Hello,

We fit out data rooms and need an LC duplex singlemode patch cord, 8 m long in most orders, to link transceivers and patch panels. What leaves position A at one end must arrive at B at the other. Our technicians sometimes have to exchange the two fibres on site, by hand.

The plugs must fit any port to IEC 61754-20 / TIA-604-10:
- The two fibres lie 6.25 mm apart.
- Each plug is 4.42 to 4.52 mm square over the 12 mm that enters the port, with a nose bore of 3.0 to 3.2 mm.
- Ferrules are 1.2485 to 1.2495 mm in diameter.
- The latch catches 8.5 to 8.7 mm behind the nose. The free ferrule tip stands 10.3 to 10.5 mm ahead of that catch.
- The latch's ears are 4.3 mm wide and reach 5.05 mm above the fibre. The port's ledges lie about 4.1 mm above it.
- Pushed back 0.5 mm, a ferrule presses with 5 to 6 N. It must be able to go back at least 1 mm.

Ports are packed tightly. A pair of plugs may be 14 mm wide and 13 mm high, and 55 mm long with its bend relief. One thumb must free both latches with no more than 20 N, without tools and with the neighbours left in place. A cord pulled back through a bundle mustn't snag.

Each fibre's leg must hold a straight pull of 50 N while plugged in, and the cord a sideways pull of 19.4 N. It works indoors at 0 to 60 °C in ordinary, sometimes humid, air. The plugs' outer plastics must be V-0, and the cable is laid in air-handling spaces.

We expect 200,000 cords a year over all lengths. This is a cheap everyday item, so cost matters a lot. Your maker moulds plastics and forms small metal parts. It has no PEI, and it can't fill polycarbonate or PPSU in walls under 1 mm.

Regards

The designer's answer:

**What the brief comes down to**

The port fixes the plug's face, so the freedom lies behind it and inside it. Three loads matter:
- a straight 50 N on one leg, which has to travel from cable to latch without touching the glass
- a sideways 19.4 N on the cord, or 9.7 N on each plug
- a thumb of up to 20 N on two latches.

Lengths below are in mm behind the nose face, and heights are above the fibre axis.

**Decisions**

1. **Two single plugs in a removable clip.** One shell round both ferrules would be about 10.7 mm wide and save a piece, but it fixes the order of the fibres. Two plugs that snap out of a clip can change places by hand.

2. **Nylon for the shells.** The square is 4.52 mm at most. With 1 mm walls only 2.52 mm is left for a nose bore that must be at least 3.0, so polycarbonate and PPSU are out. PA6 V0 fills the 0.69 mm wall between a 4.47 square and a 3.1 bore. It softens and swells in damp air, and the latch pays for that (see the check).

3. **A ferrule that floats on a spring.** The bought zirconia ferrule, 1.249 x 6.5, is pressed 1.55 mm into a brass holder. The holder's 45° cone rests in a seat in the housing, which centres it and puts the tip 1.8 mm ahead of the nose. In use the mating ferrule lifts the cone off its seat, and the two ferrules line up in the adapter's sleeve. A 2.5 mm hexagon in a 2.62 mm pocket limits turning to about 5° either way.

4. **The spring.** It has 0.4 mm stainless wire, 2.8 mm outside diameter and 6 active coils, and gives 2.7 N/mm. It is 6.6 mm free and 5.1 fitted, so the mated force is 2.7 × (1.5 + 0.5) = 5.4 N. The same coil in 0.35 mm wire would give about 3 N. The holder's tail meets the rear body after 1.3 mm. The spring is then 3.8 mm long, against about 3.2 mm solid.

5. **A latch whose leaf follows the pull.** The leaf is 0.63 mm thick and 3.3 wide, and rises toward the ears. When pressed, the latch's end lands on the housing's top. The ears have then sunk 1.2 mm to about 3.85, which clears the ledges at 4.1.

6. **A trigger on each plug.** A bare latch end points backward and hooks other cords. One trigger on the clip would cover both latches, but leave them bare whenever the plugs are unclipped. So each rear body carries its own stiff, ribbed arch on a C-shaped bow about 0.5 mm thick, which does the bending. A 2.3 mm wide tongue reaches 2 mm forward over the latch's tip and follows it into the port's slot. After 0.7 mm the arch's leg lands on a foot, which takes a hard thumb.

7. **Housing and rear body snap together.** Two cheeks at the housing's back spring over lugs on the rear body. Each cheek bends 0.4 mm once: 1.5 × 0.64 × 0.4 / 4² = 2.4 % strain. A sideways pull would prise the cheeks open, so a square spigot runs 2.9 mm into the closed chamber ahead of them, with 0.03 mm clearance a side.

8. **The yarn carries the pull.** The cable's aramid yarn is crimped between a brass sleeve and a grooved brass post moulded into the rear body. The buffered fibre, 0.9 mm, passes freely through the post's 1.2 mm bore. The post's thinnest section, 2.2 outside and 1.2 inside, sees 50 / 2.67 = 19 MPa.

9. **A slotted boot.** Five rows of 0.7 mm slots, alternately at the sides and at top and bottom, let it bend in both planes and close up as it does. At 5.6 mm diameter, two boots fit at the 6.25 mm pitch.

10. **The clip.** It is 12.4 mm wide and 6.5 long. Tabs under and over the housings and a bar behind the triggers are moulded 0.05 mm tight, so the plugs stay parallel. It starts 13.9 mm back, clear of the port.

**How the pieces are made**

There are 800,000 of each plug piece a year and 400,000 clips, which pays for moulds and forming tools.

- **Housing:** moulded in PA6 V0. Two side halves form the latch and windows, and a core pin draws from each end. Nose bore and spring chamber widen to their mouths.
- **Rear body:** moulded in PA6 V0 round the post. The trigger's profile opens sideways.
- **Clip:** moulded in PA6 V0 and drawn along the plugs' axis, so the bar lies 0.2 mm above the upper tabs and behind them.
- **Boot:** moulded in a V-0 grade of TPE. All slots open toward the two halves, and the inner groove has ramped flanks so that the boot strips off its core.
- **Ferrule holder:** C260 brass, cold formed, then drilled and reamed.
- **Crimp post:** free-cutting C360 brass, turned from bar.
- **Crimp sleeve:** C260 brass, cold formed and annealed so that it crimps without cracking.
- **Spring:** coiled in 304 stainless.
- **Bought:** ferrule, PTFE guide tube 1.3 x 1.1, polyolefin heat-shrink, and plenum-rated zipcord with 1.6 mm legs. The cord is drawn here as one short loop of 76 mm radius.

**Order of assembly**

1. Mould the rear body round its post. Press ferrule and guide tube into the holder.
2. Split the cord's ends and thread on boot, heat-shrink and sleeve. Cut back the jacket, which is too thick for the post's bore, fold back the yarn, and slide rear body and spring over the buffer.
3. Strip the fibre and glue the glass into the ferrule and the buffer into 3.6 mm of the holder's bore. The guide tube keeps epoxy off the spring. Cure and cleave.
4. Push the housing on until the lugs click. There is 0.2 mm of overtravel for this.
5. Spread the yarn over the post, slide up the sleeve and crimp.
6. Shrink the tube over sleeve and jacket, then push the boot over its bead.
7. Polish, inspect and measure loss.
8. Snap two plugs into each clip, A to B.

**Check against the brief**

- **Port sizes:** met at nominal size. Square 4.47, bore 3.1, ferrule 1.249, catch 8.6, free tip 10.4 ahead of it, ears 4.3 wide and 5.05 high, pitch 6.25. Swelling of the nylon is to be measured.
- **Ferrule force and travel:** travel met, 1.3 mm. Force met at nominal size, 5.4 N, but wire only 0.01 mm thinner takes off over 0.5 N, so it is to be tested on each batch of springs.
- **Size of a pair:** met. 12.4 wide, 11.1 high from clip to thumb ribs, and 47.1 long from ferrule tip to boot end.
- **50 N on one leg:** likely missed in humid air, to be tested in dry air, and the weakest point. The cheeks see about 20 MPa beside their windows, and the lugs' rear faces bear 50 / (2 × 0.4 × 1.7) = 37 MPa. Damp PA6 yields at about 40 MPa, and at less when warm, so taller lugs and windows are to be worked out before release. The crimp's hold on the yarn needs a test too. The latch leaf sees 50 / (0.63 × 3.3) = 24 MPa in plain compression, but with bending I estimate 70 MPa. That is near the yield of dry PA6 and above that of damp PA6, so one latch alone may fail in humid air. If both legs are pulled together, each latch takes only half the force. Before release the housing with its latch, here still in PA6, must be bought in PEI from another moulder, at a higher price: PEI yields at about 105 MPa and hardly softens in damp air. The pull in humid air, with the lugs still in nylon, and the thumb force are then to be tested on it.
- **19.4 N sideways:** to be tested. Taken at the post's end, 9.7 N × 12.6 mm bends the spigot's root to 122 / 4.4 = 28 MPa. A bent boot moves the pull farther back, and 18 mm from the root it gives 40 MPa, where damp PA6 yields. The true lever must be worked out first, and the rear body needs a stronger plastic if it is that long.
- **Thumb force:** to be tested. I estimate 10 to 15 N for both latches in dry nylon. The release takes no tool, and the pair pulls straight back past its neighbours. The bow reaches nearly 3 % strain at its stop, because the trigger is short. That stays open: it is to be pressed many times in dry air, and made longer if it cracks or sets.
- **Snagging, and exchanging fibres by hand:** provided for by tongue and clip; to be tested.
- **0 to 60 °C in humid air:** to be tested, mainly for latch and trigger.
- **V-0 and air-handling spaces:** to be tested; this rests on the grades ordered and their certificates.
- **8 m long, A to B:** met by cutting the cord to length and by the order in which the plugs are clipped.
- **Cost:** not costed. Pieces, cord and labour must be priced before release, with the housing in PEI.

design.py (build123d, millimetres) builds the pieces and their assembly, and ends with product, the parts list, where each made piece names the folder of its shop programs. Its other words: bodies: what moves as one, the first standing still; joins: how the copies of a body hold; joints: a tree, each at 0 in the pose drawn; flexible: thin and springy; stops: copies that meet at the end of a range; followers: pushed along until they touch; springs: their two ends; cables: drawn only; order: each copy with the way it comes from, and how far; show: about six seconds of the product at work; set: formed after fitting; limbs: a latch, tab or flap that bends as part of its piece; yearly: how many are made in a year; spec: the ratings, loads, sizes and flows of such a product; tools: tool points with their payload.

FILE: design.py
"""LC duplex singlemode patch cord. Each plug piece is built about the fibre's axis: x runs back from the nose, the latch is on +z."""
from math import cos, radians, sin, tan

from build123d import *


# LC plug face to TIA-604-10 / IEC 61754-20
PITCH = 6.25
FRAME, FRAME_R = 4.47, 0.4
NOSE_BORE, NOSE_DEPTH = 3.1, 3.4
CATCH, TIP_TO_CATCH, MATED = 8.6, 10.4, 0.5
ROOT_X, ROOT_HEIGHT, EAR_Z = 1.2, 5.65, 5.05
ROOT_W, EAR_W, BEAM_W = 3.3, 4.3, 2.3
FERRULE_D, FERRULE_L, FERRULE_FREE, TIP_D, FIBRE_BORE = 1.249, 6.5, 4.95, 0.75, 0.126
HALF = FRAME / 2
ROOT_Z = ROOT_HEIGHT - HALF
TIP_X = CATCH - TIP_TO_CATCH
FERRULE_END = TIP_X + FERRULE_L

PLAY, DRAFT, EDGE = 0.1, 0.5, 0.3  # PLAY is a side, at moulded faces

# Latch: its leaf bends evenly from root to ramp, and rises along the line of the cord's pull
LEAF_X, LEAF_R, RAMP_X, FLARE_X, EAR_X = 4.6, 3, 6.4, 6.6, 8.1
RAMP_Z = 3.92
SLOT_X, SLOT_H, LATCH_UNDER = 2.4, 0.35, [(4.3, 2.68), (7.4, 3.55)]  # gap under the latch
BEAM_Z, LATCH_END, LATCH_TOP, LATCH_T = 4.85, 13.3, 5.85, 0.8
PIVOT_Z, LATCH_SWING = 3.05, 18.6  # the ears sink to 3.85 over the axis; an adapter's ledge lies at about 4.1

# Ferrule holder, guide tube and spring
HOLDER_X = TIP_X + FERRULE_FREE
CONE_X, FLANGE_END, TAIL_D = 3.7, 6, 1.85
HEX, HEX_PLAY, HEX_TURN, HEX_LEAD = 2.5, 0.06, 15, 0.3
SOCKET_D, SOCKET_LEAD, GLUE_BORE = 1.23, 0.06, 1  # the ferrule is pressed home in the socket; the buffer is potted in the bore behind it
TUBE_D, TUBE_BORE, TUBE_L = 1.3, 1.1, 6
TUBE_SEAT_D, TUBE_SEAT_L, TUBE_MOUTH, TUBE_LEAD = 1.25, 1.5, 1.45, 0.3
WIRE, SPRING_D, COILS, SPRING_FREE, SPRING_L = 0.4, 2.8, 6, 6.6, 5.1  # 2.7 N/mm: 4.1 N unmated, 5.4 N mated
STROKE = 1.3
SPIGOT_X = FLANGE_END + SPRING_L
TAIL_END = SPIGOT_X - STROKE
TUBE_X = TAIL_END - TUBE_SEAT_L

# Housing and rear body
HOUSING_L, NECK_D, BOOT_X = 19.2, 4.3, 20
ROOM, ROOM_R, CHEEK_X = 3.05, 0.7, 14  # spring chamber, and the two springy cheeks behind it
SPIGOT_FIT, SPIGOT_LEAD = 0.03, 0.15  # the spigot sits closely in the closed chamber, which takes a side pull
WINDOW_X, WINDOW_L, WINDOW_H, LUG, LUG_H, LUG_LAND, LUG_RAMP = 15.55, 2.45, 2.3, 0.4, 1.7, 0.7, 0.8
OVERTRAVEL = 0.2  # the housing goes so far past its lugs to click, and the spring pushes it back
SEAT_D, SEAT_END, BEAD_X, BEAD_LAND, BEAD_RAMP, BEAD_H, REAR_BORE = 3.9, 23, 21.2, 0.4, 0.45, 0.3, 1.6

# Trigger: a stiff arch for the thumb, on a bow that does all the bending
TRIGGER_BACK, ARCH_X, ARCH_R, ARCH_ARC, RIB_R, RIB_ANGLES = 18.4, 14.5, 2.1, 135, 0.2, (58, 76, 94)
ARCH_Z, ARCH_T, BOW_Z, BOW_R, BOW_T, BOW_TAPER = 6, 0.9, 4.4, 2, 0.5, 0.05
FOOT_L, LEG_T, LEG_GAP = 1.3, 0.65, 0.7  # the arch's leg lands on the foot and carries a hard thumb
TONGUE_TIP, TONGUE_T = (11.6, 5.95), 0.7  # it lies over the latch, and follows it into the adapter's slot
TRIGGER_PIVOT_X, TRIGGER_SWING = 18, 20.8
BOW_X = TRIGGER_BACK - BOW_R
FOOT_X = ARCH_X + ARCH_R - ARCH_T

# Crimp post, crimp sleeve and heat-shrink tube
POST_X, POST_L, POST_D, POST_BORE, POST_CHAMFER = 19.6, 7, 2.5, 1.2, 0.15
GROOVE_W, GROOVE_D, GROOVE_PITCH = 0.5, 2.2, 1
GROOVES = {"anchor": (20.9, 2), "yarn": (23.4, 3)}  # where each row starts, and its count
SLEEVE_X, SLEEVE_L, SLEEVE_D, SLEEVE_WALL = SEAT_END + 0.1, 6.6, 3.4, 0.3
BARREL_L, STEP_L, SLEEVE_TAIL_D = 3.8, 0.8, 2.4
CRIMP_L, CRIMP_R = 3.3, 0.6
CRIMP_HEX = POST_D + 2 * SLEEVE_WALL  # the flats just close on the post; the yarn lies in its grooves and in the six corners
SHRINK_WALL, SHRINK_END, SHRINK_GRIP = 0.4, 34.5, 0.1

# Boot
BOOT_D, BOOT_TIP_D, TAPER_X, BOOT_END = 5.6, 3.3, 31.5, 45.3
BOOT_SLOT_X, BOOT_SLOT_PITCH, BOOT_SLOT_W, BOOT_SLOTS = 32.4, 2.9, 0.7, 5
BOOT_GRIP, CRIMP_ROOM, CRIMP_ROOM_END, TAPER_BORE, EXIT_BORE = 0.2, 3.65, 28, 2.9, 1.8

# Duplex clip
CLIP_W, WALL_X, WEB, TAB_X, TAB_END = 12.4, 13.9, 0.9, 14.4, 18.6
BAR_X, BAR_END, BAR_W, BAR_R = 18.5, 20.4, 10.1, 0.7
TAB_T, SHOULDER_H, UPPER_TAB_W, BAR_T, HEEL_W = 0.7, 0.7, 8.4, 1, 2.6
HOOK_H, BAR_HOOK_H, HOOK_LAND = 0.5, 0.3, 0.15
PINCH, SIDE_PINCH = 0.05, 0.02  # a side: tabs, bar and hooks are moulded so much closer than the plug, and leave it no play
KEY_L, KEY_H, KEY_DEPTH = 0.8, 1.6, 0.45  # enters the housing's window, and pushes the plug home
BAR_RISE = 0.2  # the bar lies so far over the upper tabs, so that the mould's halves shut on a slope between them
AXIS_Z = HALF - PINCH + TAB_T
BAR_Z = AXIS_Z + BAR_RISE
BAR_HOOK_Y = (PITCH + HEEL_W) / 2 - SIDE_PINCH

# Cord: 1.6 mm zipcord, sold 8 m long and drawn as one loop; its two legs touch, without the web between them
JACKET_D, NOSE_TO_NOSE, END_OFFSET = 1.6, 168, 0.5
LOOP_R, LEG_X, FORK_X = 76, 32, 25
BUFFER_D, FIBRE_D, JACKET_X, UNDER_Z = 0.9, 0.125, 27.2, 1  # the jacket runs through the boot into the sleeve


def ring(corners):
    """Half section about the fibre's axis, from (x, diameter) corners."""
    with BuildSketch(mode=Mode.PRIVATE) as section:
        Polygon(*[(x, d / 2) for x, d in corners], align=None)
    return section.face()


def arch(r, angle):
    """A point at the radius r about the centre of the trigger's arch."""
    return ARCH_X + r * cos(radians(angle)), ARCH_Z + r * sin(radians(angle))


def room(x):
    """Width of the housing's drafted chamber at x."""
    return ROOM + 2 * (x - FLANGE_END) * tan(radians(DRAFT))


def cone(d):
    """The corner (x, d) on the holder's 45 degree cone, and on its seat."""
    return CONE_X + (d - TAIL_D) / 2, d


def bead(d):
    """Corners of the bead that keeps the boot on, over the diameter d. Both flanks are ramps, so that the boot strips off its core."""
    crest = BEAD_X + BEAD_RAMP
    return [(crest + BEAD_LAND + BEAD_RAMP, d), (crest + BEAD_LAND, d + 2 * BEAD_H), (crest, d + 2 * BEAD_H), (BEAD_X, d)]


def ferrule_socket(d):
    """Corners of the ferrule's socket in the holder's nose, from its shoulder to its mouth, at the diameter d."""
    return [(FERRULE_END, 0), (FERRULE_END, d), (HOLDER_X + SOCKET_LEAD, d), (HOLDER_X, SOCKET_D + 2 * SOCKET_LEAD)]


def tube_seat():
    """Corners of the guide tube's seat in the holder's tail, from its mouth to its floor."""
    return [(TAIL_END, TUBE_MOUTH), (TAIL_END - TUBE_LEAD, TUBE_SEAT_D), (TUBE_X, TUBE_SEAT_D), (TUBE_X, 0)]


def sleeve_outline(less=0):
    """Corners along the uncrimped sleeve, with the diameters made smaller by less."""
    step = SLEEVE_X + BARREL_L
    corners = (SLEEVE_X, SLEEVE_D), (step, SLEEVE_D), (step + STEP_L, SLEEVE_TAIL_D), (SLEEVE_X + SLEEVE_L, SLEEVE_TAIL_D)
    return [(x, d - less) for x, d in corners]


def make_latch():
    under = HALF + SLOT_H
    with BuildPart() as latch:
        with BuildSketch(Plane.XZ) as side:
            with BuildLine():
                TangentArc((SLOT_X, HALF), (SLOT_X, under), tangent=(-1, 0))
                Polyline((SLOT_X, under), *LATCH_UNDER, (LATCH_END, LATCH_TOP - LATCH_T), (LATCH_END, LATCH_TOP), (CATCH, BEAM_Z), (CATCH, EAR_Z),
                         (EAR_X, EAR_Z), (RAMP_X, RAMP_Z), (LEAF_X, ROOT_Z), (ROOT_X, ROOT_Z), (ROOT_X, HALF), (SLOT_X, HALF))
            make_face()
            ends = side.vertices().group_by(Axis.X)
            fillet([ends[0].sort_by(Axis.Y)[-1], ends[-1].sort_by(Axis.Y)[-1]], FRAME_R)
            fillet(side.vertices().filter_by(lambda v: v.Y > ROOT_Z - PLAY).filter_by_position(Axis.X, LEAF_X - PLAY, RAMP_X + PLAY), LEAF_R)
        extrude(amount=EAR_W / 2, both=True)
        with BuildSketch():
            widths = [(0, ROOT_W), (FLARE_X, ROOT_W), (EAR_X, EAR_W), (CATCH, EAR_W), (CATCH, BEAM_W), (HOUSING_L, BEAM_W)]
            Polygon(*[(x, -w / 2) for x, w in widths], *[(x, w / 2) for x, w in widths[::-1]], align=None)
        extrude(amount=2 * EAR_Z, mode=Mode.INTERSECT)
    return latch.part


def make_nose_bore():
    with BuildPart() as bore:
        with BuildSketch(Plane.YZ):
            Circle(NOSE_BORE / 2)
        extrude(amount=NOSE_DEPTH, taper=DRAFT)
    return bore.part


def make_chamber():
    throat, pocket, funnel = TAIL_D + 2 * PLAY, HEX + 2 * HEX_PLAY, FLANGE_END - HEX_LEAD
    with BuildPart() as chamber:
        for x, flats in (NOSE_DEPTH, pocket), (funnel, pocket), (FLANGE_END, ROOM):  # hexagon pocket; its funnel turns the flange into line
            with BuildSketch(Plane.YZ.offset(x)):
                RegularPolygon(flats / 2, 6, major_radius=False, rotation=HEX_TURN)
        loft(ruled=True)
        with BuildSketch(Plane.YZ):
            RectangleRounded(ROOM, ROOM, ROOM_R)
        extrude(amount=FLANGE_END, mode=Mode.INTERSECT)
        seat = [(NOSE_DEPTH, 0), (FLANGE_END, 0), (FLANGE_END, FRAME), cone(FRAME), cone(throat), (NOSE_DEPTH, throat)]
        revolve(ring(seat), Axis.X, mode=Mode.INTERSECT)
        for x in (FLANGE_END, HOUSING_L):  # spring chamber
            with BuildSketch(Plane.YZ.offset(x)):
                RectangleRounded(room(x), room(x), ROOM_R)
        loft()
        with BuildSketch() as gap:  # gap between the cheeks, rounded at their roots
            Polygon(*[(x, side * room(x) / 2) for x, side in ((CHEEK_X, -1), (HOUSING_L, -1), (HOUSING_L, 1), (CHEEK_X, 1))], align=None)
            fillet(gap.vertices().group_by(Axis.X)[0], EDGE)
        extrude(amount=HALF, both=True)
    return chamber.part


def make_housing():
    with BuildPart() as housing:
        with BuildSketch(Plane.YZ):
            RectangleRounded(FRAME, FRAME, FRAME_R)
        extrude(amount=HOUSING_L)
        chamfer(housing.faces().filter_by(Axis.X).edges(), EDGE)
        with Locations((CHEEK_X, 0, -HALF)):  # square lower corners for the clip's hooks
            Box(TAB_END - CHEEK_X, FRAME, FRAME_R, align=(Align.MIN, Align.CENTER, Align.MIN))
        add(make_latch())
        add([make_nose_bore(), make_chamber()], mode=Mode.SUBTRACT)
        with BuildSketch(Plane.XZ):
            with Locations((WINDOW_X + WINDOW_L / 2, 0)):
                RectangleRounded(WINDOW_L, WINDOW_H, EDGE)
        extrude(amount=HALF, both=True, mode=Mode.SUBTRACT)
    return housing.part


def make_trigger():
    spine = [arch(ARCH_R - ARCH_T / 2, angle) for angle in (0, ARCH_ARC / 2, ARCH_ARC)]
    with BuildSketch(mode=Mode.PRIVATE) as eye:  # inside of the bow, which thins toward its top
        with Locations((BOW_X, BOW_Z + BOW_TAPER)):
            Circle(BOW_R - BOW_T)
        split(bisect_by=Plane.YZ.offset(FOOT_X + LEG_T))
        fillet(eye.vertices().group_by(Axis.X)[0], EDGE)
    with BuildPart() as trigger:
        with BuildSketch(Plane.XZ) as side:
            with Locations((BOW_X, BOW_Z)):
                Circle(BOW_R)
            split(bisect_by=Plane.YZ.offset(FOOT_X))
            with Locations((FOOT_X, ROOM / 2)):  # foot, rooted in the block between the cheeks
                Rectangle(FOOT_L, BOW_Z - ROOM / 2, align=Align.MIN)
            SlotArc(Edge.make_three_point_arc(*spine), ARCH_T)
            bow_ends = [side.vertices().sort_by_distance(at)[0] for at in ((FOOT_X + FOOT_L, BOW_Z - BOW_R), (ARCH_X + ARCH_R, BOW_Z + BOW_R))]
            fillet(bow_ends, EDGE)
            add(eye.sketch, mode=Mode.SUBTRACT)
            with Locations((BOW_X, BOW_Z)):  # gap between leg and foot
                Rectangle(BOW_R, LEG_GAP, align=Align.MAX, mode=Mode.SUBTRACT)
            with Locations([arch(ARCH_R - RIB_R / 4, angle) for angle in RIB_ANGLES]):  # thumb ribs
                Circle(RIB_R)
        extrude(amount=HALF, both=True)
        split(bisect_by=Plane.XY.offset(HALF + PLAY))  # clear of the cheeks
        extrude(side.sketch, amount=ROOM / 2, both=True)
        with BuildSketch(Plane.XZ):  # tongue
            SlotArc(Edge.make_line(spine[-1], TONGUE_TIP), TONGUE_T)
        extrude(amount=BEAM_W / 2, both=True)
    return trigger.part


def make_rear_bore():
    with BuildPart() as bore:
        with BuildSketch(Plane.YZ.offset(SPIGOT_X)):
            Circle(REAR_BORE / 2)
        extrude(amount=POST_X - SPIGOT_X, taper=DRAFT)
    return bore.part


def make_rear_body():
    catch, neck = WINDOW_X + WINDOW_L, HOUSING_L + OVERTRAVEL
    side, land = room(catch) / 2, catch - LUG_LAND
    with BuildPart() as body:
        for x in (SPIGOT_X, neck):  # spigot
            with BuildSketch(Plane.YZ.offset(x)):
                RectangleRounded(room(x) - 2 * SPIGOT_FIT, room(x) - 2 * SPIGOT_FIT, ROOM_R)
        loft()
        chamfer(body.faces().sort_by(Axis.X)[0].edges(), SPIGOT_LEAD)
        for x in (CHEEK_X + EDGE + OVERTRAVEL, neck):  # block between the cheeks
            with BuildSketch(Plane.YZ.offset(x)):
                Rectangle(room(x) - 2 * SPIGOT_FIT, FRAME)
        loft()
        add(make_trigger())
        with Locations((BAR_X, 0, 0)):  # heel, on which the clip's bar presses and hooks
            Box(BOOT_X - PLAY - BAR_X, HEEL_W, BAR_Z + PINCH, align=(Align.MIN, Align.CENTER, Align.MIN))
        with BuildSketch():  # two ramped lugs
            Polygon((land - LUG_RAMP, 0), (catch, 0), (catch, side + LUG), (land, side + LUG), (land - LUG_RAMP, side - PLAY), align=None)
            mirror(about=Plane.XZ)
        extrude(amount=LUG_H / 2, both=True)
        revolve(ring([(neck, 0), (SEAT_END, 0), (SEAT_END, SEAT_D - 2 * BEAD_H), (SEAT_END - BEAD_H, SEAT_D),
                      *bead(SEAT_D), (BOOT_X, SEAT_D), (BOOT_X, NECK_D), (neck, NECK_D)]), Axis.X)
        add([make_rear_bore(), make_crimp_post()], mode=Mode.SUBTRACT)
        revolve(ring([(POST_X, 0), (SEAT_END, 0), (SEAT_END, GROOVE_D), (POST_X, GROOVE_D)]), Axis.X, mode=Mode.SUBTRACT)
    return body.part


def make_crimp_post():
    with BuildPart() as post:
        with BuildSketch(Plane.YZ.offset(POST_X)):
            Circle(POST_D / 2)
            Circle(POST_BORE / 2, mode=Mode.SUBTRACT)
        extrude(amount=POST_L)
        chamfer(post.faces().sort_by(Axis.X)[-1].outer_wire().edges(), POST_CHAMFER)
        with BuildSketch():  # two grooves hold the pull in the plastic, and the land before them is knurled against turning; three take the aramid yarn
            with Locations([(x + i * GROOVE_PITCH, GROOVE_D / 2) for x, count in GROOVES.values() for i in range(count)]):
                Rectangle(GROOVE_W, POST_D, align=Align.MIN)
        revolve(axis=Axis.X, mode=Mode.SUBTRACT)
    return post.part


def make_sleeve_blank():
    with BuildPart() as blank:
        revolve(ring(sleeve_outline(2 * SLEEVE_WALL) + sleeve_outline()[::-1]), Axis.X)
    return blank.part


def make_crimp_sleeve():
    barrel_end = Plane.YZ.offset(SLEEVE_X + BARREL_L)
    with BuildPart() as sleeve:
        add(make_sleeve_blank())
        split(bisect_by=barrel_end)
        for less, mode in (0, Mode.ADD), (SLEEVE_WALL, Mode.SUBTRACT):  # the hexagon runs out into the round barrel
            for x in (SLEEVE_X, SLEEVE_X + CRIMP_L):
                with BuildSketch(Plane.YZ.offset(x)) as hexagon:
                    RegularPolygon(CRIMP_HEX / 2 - less, 6, major_radius=False)
                    fillet(hexagon.vertices(), CRIMP_R - less)
            with BuildSketch(barrel_end):
                Circle(SLEEVE_D / 2 - less)
            loft(ruled=True, mode=mode)
    return sleeve.part


def make_heat_shrink():
    inside = sleeve_outline(SHRINK_GRIP)[2:] + [(SLEEVE_X + SLEEVE_L + STEP_L, JACKET_D), (SHRINK_END, JACKET_D)]
    with BuildPart() as tube:
        revolve(ring(inside + [(x, d + 2 * SHRINK_WALL) for x, d in inside[::-1]]), Axis.X)
    return tube.part


def make_boot_bore():
    mouth = SEAT_D - BOOT_GRIP
    with BuildPart() as bore:
        revolve(ring([(BOOT_X, 0), (BOOT_END, 0), (BOOT_END, EXIT_BORE), (TAPER_X, TAPER_BORE), (CRIMP_ROOM_END, CRIMP_ROOM),
                      (SEAT_END, mouth), *bead(mouth), (BOOT_X, mouth)]), Axis.X)
    return bore.part


def make_boot():
    with BuildPart() as boot:
        revolve(ring([(BOOT_X, 0), (BOOT_END, 0), (BOOT_END, BOOT_TIP_D), (TAPER_X, BOOT_D), (BOOT_X, BOOT_D)]), Axis.X)
        add(make_boot_bore(), mode=Mode.SUBTRACT)
        with BuildSketch():
            for i in range(BOOT_SLOTS):
                x = BOOT_SLOT_X + i * BOOT_SLOT_PITCH
                bore = TAPER_BORE + (EXIT_BORE - TAPER_BORE) * (x - TAPER_X) / (BOOT_END - TAPER_X)
                if i % 2:  # slot through top and bottom
                    with Locations((x, 0)):
                        SlotOverall(bore + BOOT_SLOT_W / 2, BOOT_SLOT_W, rotation=90)
                else:  # a notch from each side
                    with Locations((x, 0)), GridLocations(0, bore - BOOT_SLOT_W + BOOT_D, 1, 2):
                        SlotOverall(BOOT_D, BOOT_SLOT_W, rotation=90)
        extrude(amount=BOOT_D, both=True, mode=Mode.SUBTRACT)
    return boot.part


def make_clip_pad():
    """One half of the bar that stands behind the triggers."""
    with BuildPart() as pad:
        with BuildSketch(Plane.XY.offset(BAR_Z)) as plan:
            with Locations((BAR_X, WEB / 2)):
                Rectangle(BAR_END - BAR_X, (BAR_W - WEB) / 2, align=Align.MIN)
            fillet(plan.vertices().group_by(Axis.X)[0], BAR_R)
        extrude(amount=BAR_T)
        top = pad.faces().sort_by(Axis.Z)[-1]
        fillet(top.edges().sort_by(Axis.X)[:-1], EDGE)
    return pad.part

def make_duplex_clip():
    inside, corner = HALF - PINCH, HALF - SHOULDER_H
    shoulder, hook = PITCH / 2 - HALF + SIDE_PINCH, PITCH / 2 + HALF - SIDE_PINCH
    web_end = BOOT_X - PLAY
    with BuildPart() as clip:
        with BuildSketch(Plane.XZ):  # central web, rising between the triggers
            Polygon((WALL_X, -AXIS_Z), (web_end, -AXIS_Z), (web_end, BAR_Z), (BAR_END, BAR_Z), (BAR_END, BAR_Z + BAR_T),
                    (BAR_X + BAR_R, BAR_Z + BAR_T), (WALL_X, AXIS_Z), align=None)
        extrude(amount=-WEB / 2)
        with BuildSketch(Plane.YZ.offset(WALL_X)):  # lower tab, and two shoulders along the plug's side
            Polygon((0, -AXIS_Z), (hook, -AXIS_Z), (hook, -inside), (shoulder, -inside), (shoulder, -corner), (0, -corner), align=None)
            with Locations((0, corner)):
                Rectangle(shoulder, inside - corner, align=Align.MIN)
        extrude(amount=HOUSING_L - WALL_X)
        with BuildSketch(Plane.YZ.offset(TAB_X)) as tab:  # the lower tab's hook, with its lead-in
            Polygon((hook, -AXIS_Z), (CLIP_W / 2, -AXIS_Z), (CLIP_W / 2, -inside), (hook + HOOK_LAND, HOOK_H - HALF), (hook, HOOK_H - HALF), align=None)
            fillet(tab.vertices().group_by(Axis.X)[-1].sort_by(Axis.Y)[0], FRAME_R)
        extrude(amount=TAB_END - TAB_X)
        with BuildSketch(Plane.YZ.offset(WALL_X)) as tab:  # upper tab, under the trigger's arch
            with Locations((0, inside)):
                Rectangle(UPPER_TAB_W / 2, TAB_T, align=Align.MIN)
            fillet(tab.vertices().group_by(Axis.X)[-1], EDGE)
        extrude(amount=WINDOW_X - WALL_X)
        with Locations((WINDOW_X, 0, 0)):  # key
            Box(KEY_L, shoulder + KEY_DEPTH, KEY_H, align=(Align.MIN, Align.MIN, Align.CENTER))
        add(make_clip_pad())
        with Locations((BAR_X + BAR_R, 0, BAR_Z)):  # bridge between the two pads
            Box(BAR_END - BAR_X - BAR_R, WEB + 2 * EDGE, BAR_T, align=(Align.MIN, Align.CENTER, Align.MIN))
        with BuildSketch(Plane.YZ.offset(BAR_X + BAR_R)):  # the bar's hook, over the rear body's heel
            Polygon((BAR_HOOK_Y, BAR_Z), (BAR_HOOK_Y, BAR_Z - BAR_HOOK_H), (BAR_HOOK_Y + HOOK_LAND, BAR_Z - BAR_HOOK_H), (BAR_W / 2, BAR_Z), align=None)
        extrude(amount=web_end - BAR_X - BAR_R)
        mirror(about=Plane.XZ)
    return clip.part

def make_ferrule():
    lead = (FERRULE_D - TIP_D) / 2 / tan(radians(30))
    with BuildPart() as ferrule:
        revolve(ring([(TIP_X, FIBRE_BORE), (FERRULE_END - 2 * lead, FIBRE_BORE), (FERRULE_END, TIP_D), (FERRULE_END, FERRULE_D - 2 * SOCKET_LEAD),
                      (FERRULE_END - SOCKET_LEAD, FERRULE_D), (TIP_X + lead, FERRULE_D), (TIP_X, TIP_D)]), Axis.X)
    return ferrule.part


def make_ferrule_holder():
    with BuildPart() as holder:
        with BuildSketch(Plane.YZ.offset(HOLDER_X)):
            RegularPolygon(HEX / 2, 6, major_radius=False)
            Circle(GLUE_BORE / 2, mode=Mode.SUBTRACT)
        extrude(amount=TAIL_END - HOLDER_X)
        outside = [(HOLDER_X, TAIL_D), cone(TAIL_D), cone(FRAME), (FLANGE_END, FRAME), (FLANGE_END, TAIL_D), (TAIL_END, TAIL_D)]
        revolve(ring(ferrule_socket(SOCKET_D) + outside + tube_seat()), Axis.X, mode=Mode.INTERSECT)
    return holder.part


def make_guide_tube():
    with BuildPart() as tube:
        with BuildSketch(Plane.YZ.offset(TUBE_X)):
            Circle(TUBE_D / 2)
            Circle(TUBE_BORE / 2, mode=Mode.SUBTRACT)
        extrude(amount=TUBE_L)
    return tube.part


def make_spring():
    with BuildPart() as spring:
        with BuildSketch():
            Circle(SPRING_D / 2)
            Circle(SPRING_D / 2 - WIRE, mode=Mode.SUBTRACT)
        extrude(amount=SPRING_L)
    return spring.part


# Plugs 1 and 2 point left, 3 and 4 right; the fibres join 1 to 4 and 2 to 3, which is A to B
ENDS = [Location((-NOSE_TO_NOSE / 2, 0, AXIS_Z)), Location((NOSE_TO_NOSE / 2, -END_OFFSET, AXIS_Z), (0, 0, 180))]
PLUGS = dict(enumerate((end * Pos(0, side * PITCH / 2, 0) for end in ENDS for side in (1, -1)), start=1))


def on_plug(n, x, z=0):
    return list((PLUGS[n] * Pos(x, 0, z)).position)


def back(n, sign=1):
    """The way from plug n's nose to its boot."""
    return [sign if n < 3 else -sign, 0, 0]


def cord_leg(left, right, side):
    """One leg of the zipcord from crimp to crimp. The pair twists once in the loop, and passes over itself where the loop closes."""
    gap, along, leg = side * JACKET_D / 2, (1, 0, 0), (JACKET_X, BOOT_END, NOSE_TO_NOSE / 2 - LEG_X)

    def in_loop(turn):
        a = radians(360 * turn)
        r = LOOP_R - gap * cos(a)
        return Vector(r * sin(a), LOOP_R - r * cos(a) - END_OFFSET * turn, UNDER_Z + (AXIS_Z - UNDER_Z) * sin(a / 4) + gap * sin(a))

    points = [*((on_plug(left, x), along) for x in leg), ((-FORK_X, gap, 2 * UNDER_Z), along), ((-FORK_X / 2, gap, UNDER_Z), along),
              *((in_loop(i / 16), (in_loop(i / 16 + 0.001) - in_loop(i / 16)).normalized()) for i in range(17)),
              ((FORK_X, gap - END_OFFSET, AXIS_Z), along), *((on_plug(right, x), along) for x in leg[::-1])]
    return {"d": JACKET_D, "finish": "#3c3d3f plastic", "through": [["frame", list(at), list(way)] for at, way in points]}


def stripped_end(n):
    """The bare glass, glued in the ferrule, and the buffered fibre from there into the jacket."""
    tip, rear = ([f"ferrule {n}", on_plug(n, x), back(n)] for x in (TIP_X, FERRULE_END))
    return [{"d": FIBRE_D, "finish": "clear", "through": [tip, rear]},
            {"d": BUFFER_D, "finish": "white plastic" if n in (1, 4) else "blue plastic", "through": [rear, ["frame", on_plug(n, JACKET_X), back(n)]]}]


def plug_steps(n):
    front, rear = {"from": back(n, -1), "travel": 25}, {"from": back(n), "travel": 25}
    return [{"group": f"ferrule set {n}", "steps": [{"put": [f"Ferrule holder-{n}"]}, {"put": [f"Ferrule-{n}"], **front}, {"put": [f"Guide tube-{n}"], **rear}]},
            {"group": f"plug {n}", "steps": [
                {"put": [f"Crimp post-{n}"]}, {"put": [f"Rear body-{n}"], **front}, {"put": [f"Spring-{n}"], **front},
                {"put": [f"@ferrule set {n}"], **front}, {"put": [f"Housing-{n}"], **front},
                {"put": [f"Crimp sleeve-{n}"], **rear}, {"put": [f"Heat shrink-{n}"], **rear}, {"put": [f"Boot-{n}"], **rear}]},
            {"put": [f"@plug {n}"], "from": [0, 1 if n in (1, 4) else -1, 0], "travel": 12}]


def all_four(joint, value, seconds):
    return {"move": {f"{joint} {n}": value for n in PLUGS}, "seconds": seconds}


if __name__ == "__main__":
    housing, rear_body, post, sleeve, shrink = make_housing(), make_rear_body(), make_crimp_post(), make_crimp_sleeve(), make_heat_shrink()
    boot, clip, ferrule, holder, tube, spring = make_boot(), make_duplex_clip(), make_ferrule(), make_ferrule_holder(), make_guide_tube(), make_spring()
    assembly = Compound(children=[
        *[end * clip for end in ENDS],  # Duplex clip
        *[plug * housing for plug in PLUGS.values()],  # Housing
        *[plug * rear_body for plug in PLUGS.values()],  # Rear body
        *[plug * post for plug in PLUGS.values()],  # Crimp post
        *[plug * sleeve for plug in PLUGS.values()],  # Crimp sleeve
        *[plug * shrink for plug in PLUGS.values()],  # Heat shrink
        *[plug * boot for plug in PLUGS.values()],  # Boot
        *[plug * ferrule for plug in PLUGS.values()],  # Ferrule
        *[plug * Rot(HEX_TURN, 0, 0) * holder for plug in PLUGS.values()],  # Ferrule holder
        *[plug * tube for plug in PLUGS.values()],  # Guide tube
        *[plug * Location((FLANGE_END, 0, 0), (0, 90, 0)) * spring for plug in PLUGS.values()],  # Spring
    ])

product = {
    "name": "LC duplex singlemode patch cord",
    "yearly": 200000,  # over all lengths of cord
    "pieces": {
        "Housing": {"folder": "housing", "material": "PA6 V0", "finish": "#404143 plastic"},
        "Rear body": {"folder": "rear_body", "material": "PA6 V0", "finish": "#404143 plastic"},
        # The clip's lower tabs and bar spring aside as a plug is pushed in between their hooks
        "Duplex clip": {"folder": "duplex_clip", "material": "PA6 V0", "finish": "#858582 plastic", "flexible": True},
        "Boot": {"folder": "boot", "material": "TPE", "finish": "#3c3d3f plastic"},  # a V-0 grade of TPE
        "Ferrule holder": {"folder": "ferrule_holder", "material": "brass C260", "finish": "brass"},
        "Crimp post": {"folder": "crimp_post", "material": "brass C360", "finish": "brass"},
        # The sleeve is annealed after forming, so that it crimps without cracking
        "Crimp sleeve": {"folder": "crimp_sleeve", "material": "brass C260", "finish": "brass", "set": True},
        "Spring": {"folder": "spring", "material": "stainless steel 304", "finish": "stainless steel"},
        "Ferrule": {"bought": "LC singlemode zirconia ferrule 1.249 x 6.5, bore 0.126", "material": "ceramic", "finish": "#b4b4b4 plastic", "grams": 0.05},
        "Guide tube": {"bought": "PTFE tube 1.3 x 1.1, 6 long", "material": "PTFE", "finish": "white plastic", "grams": 0.02},
        "Heat shrink": {"bought": "cross-linked polyolefin heat-shrink tube 3/1, 7 long", "material": "LDPE", "finish": "black plastic", "grams": 0.03, "flexible": True},
    },
    "bodies": {"frame": [], **{f"ferrule {n}": [f"Ferrule-{n}", f"Ferrule holder-{n}", f"Guide tube-{n}"] for n in PLUGS}},
    # The boot is stretched over its seat and bead; the crimp holds the cord's aramid yarn, which isn't drawn
    "joins": [join for n in PLUGS for join in (
        [f"Ferrule-{n}", f"Ferrule holder-{n}", "press"], [f"Guide tube-{n}", f"Ferrule holder-{n}", "press"],
        [f"Rear body-{n}", f"Crimp post-{n}", "overmould"], [f"Housing-{n}", f"Rear body-{n}", "snap"],
        [f"Crimp sleeve-{n}", f"Crimp post-{n}", "crimp"], [f"Heat shrink-{n}", f"Crimp sleeve-{n}", "press"], [f"Boot-{n}", f"Rear body-{n}", "press"],
        [f"Housing-{n}", f"Duplex clip-{(n + 1) // 2}", "snap"])],
    "joints": [{"name": f"ferrule {n}", "type": "slide", "on": "frame", "moves": f"ferrule {n}", "at": on_plug(n, CONE_X), "axis": back(n), "range": [0, STROKE]}
               for n in PLUGS],
    "limbs": [limb for n in PLUGS for limb in (
        {"name": f"trigger {n}", "of": f"Rear body-{n}", "box": [[TONGUE_TIP[0] - TONGUE_T, -FRAME, BOW_Z - PLAY], [HOUSING_L, FRAME, 2 * FRAME]],
         "at": on_plug(n, TRIGGER_PIVOT_X, BOW_Z), "axis": [0, -back(n)[0], 0], "range": [0, TRIGGER_SWING]},
        {"name": f"latch {n}", "of": f"Housing-{n}", "box": [[LEAF_X, -FRAME, HALF + SLOT_H / 2], [HOUSING_L, FRAME, 2 * FRAME]],
         "at": on_plug(n, LEAF_X, PIVOT_Z), "axis": [0, back(n)[0], 0], "range": [0, LATCH_SWING]})],
    "followers": [{"joint": f"latch {n}", "between": [f"latch {n}", f"trigger {n}"], "toward": -1} for n in PLUGS],
    "stops": [stop for n in PLUGS for stop in (
        {"joint": f"latch {n}", "at": LATCH_SWING, "between": [f"latch {n}", f"Housing-{n}"]},
        {"joint": f"ferrule {n}", "at": 0, "between": [f"Ferrule holder-{n}", f"Housing-{n}"]},
        {"joint": f"ferrule {n}", "at": STROKE, "between": [f"Ferrule holder-{n}", f"Rear body-{n}"]})],
    "springs": [{"copy": f"Spring-{n}", "from": [f"ferrule {n}", on_plug(n, FLANGE_END)], "to": ["frame", on_plug(n, SPIGOT_X)]} for n in PLUGS],
    # Each fibre runs unbroken from tip to tip; heat-cured epoxy holds its glass in the ferrules and its buffer in the holders
    "cables": [cord_leg(1, 4, 1), cord_leg(2, 3, -1), *(fibre for n in PLUGS for fibre in stripped_end(n))],
    # The rear body is moulded round its post; boot, tube, sleeve, body and spring are threaded on the cord first
    "order": [{"put": ["Duplex clip-1"]}, *plug_steps(1), *plug_steps(2),
              {"put": ["Duplex clip-2"], "from": [0, 0, 1], "travel": 12}, *plug_steps(3), *plug_steps(4)],
    "show": [all_four("ferrule", STROKE, 1), all_four("ferrule", MATED, 1), all_four("trigger", TRIGGER_SWING, 1.5),
             all_four("ferrule", 0, 1), all_four("trigger", 0, 1.5)],
    "spec": {"mates": [["Housing-1", "LC duplex plug"], ["Housing-3", "LC duplex plug"]],
             "swap": {"pull": back(1), "grip": "Duplex clip-1", "release": "trigger 1", "tools": False},
             "work": [{"drive": "trigger 1", "by": "finger", "out": "latch 1", "travel": 18}],
             # Rated pulls: 50 N straight on one crimp; 19.4 N sideways on the cord, shared by the two plugs of a pair
             "loads": [{"on": "Crimp post-1", "newtons": 50, "way": back(1), "at": on_plug(1, POST_X + POST_L)},
                       *({"on": f"Crimp post-{n}", "newtons": 19.4 / 2, "way": [0, 0, 1] if n < 3 else [0, 1, 0], "at": on_plug(n, POST_X + POST_L)} for n in PLUGS)]},
}
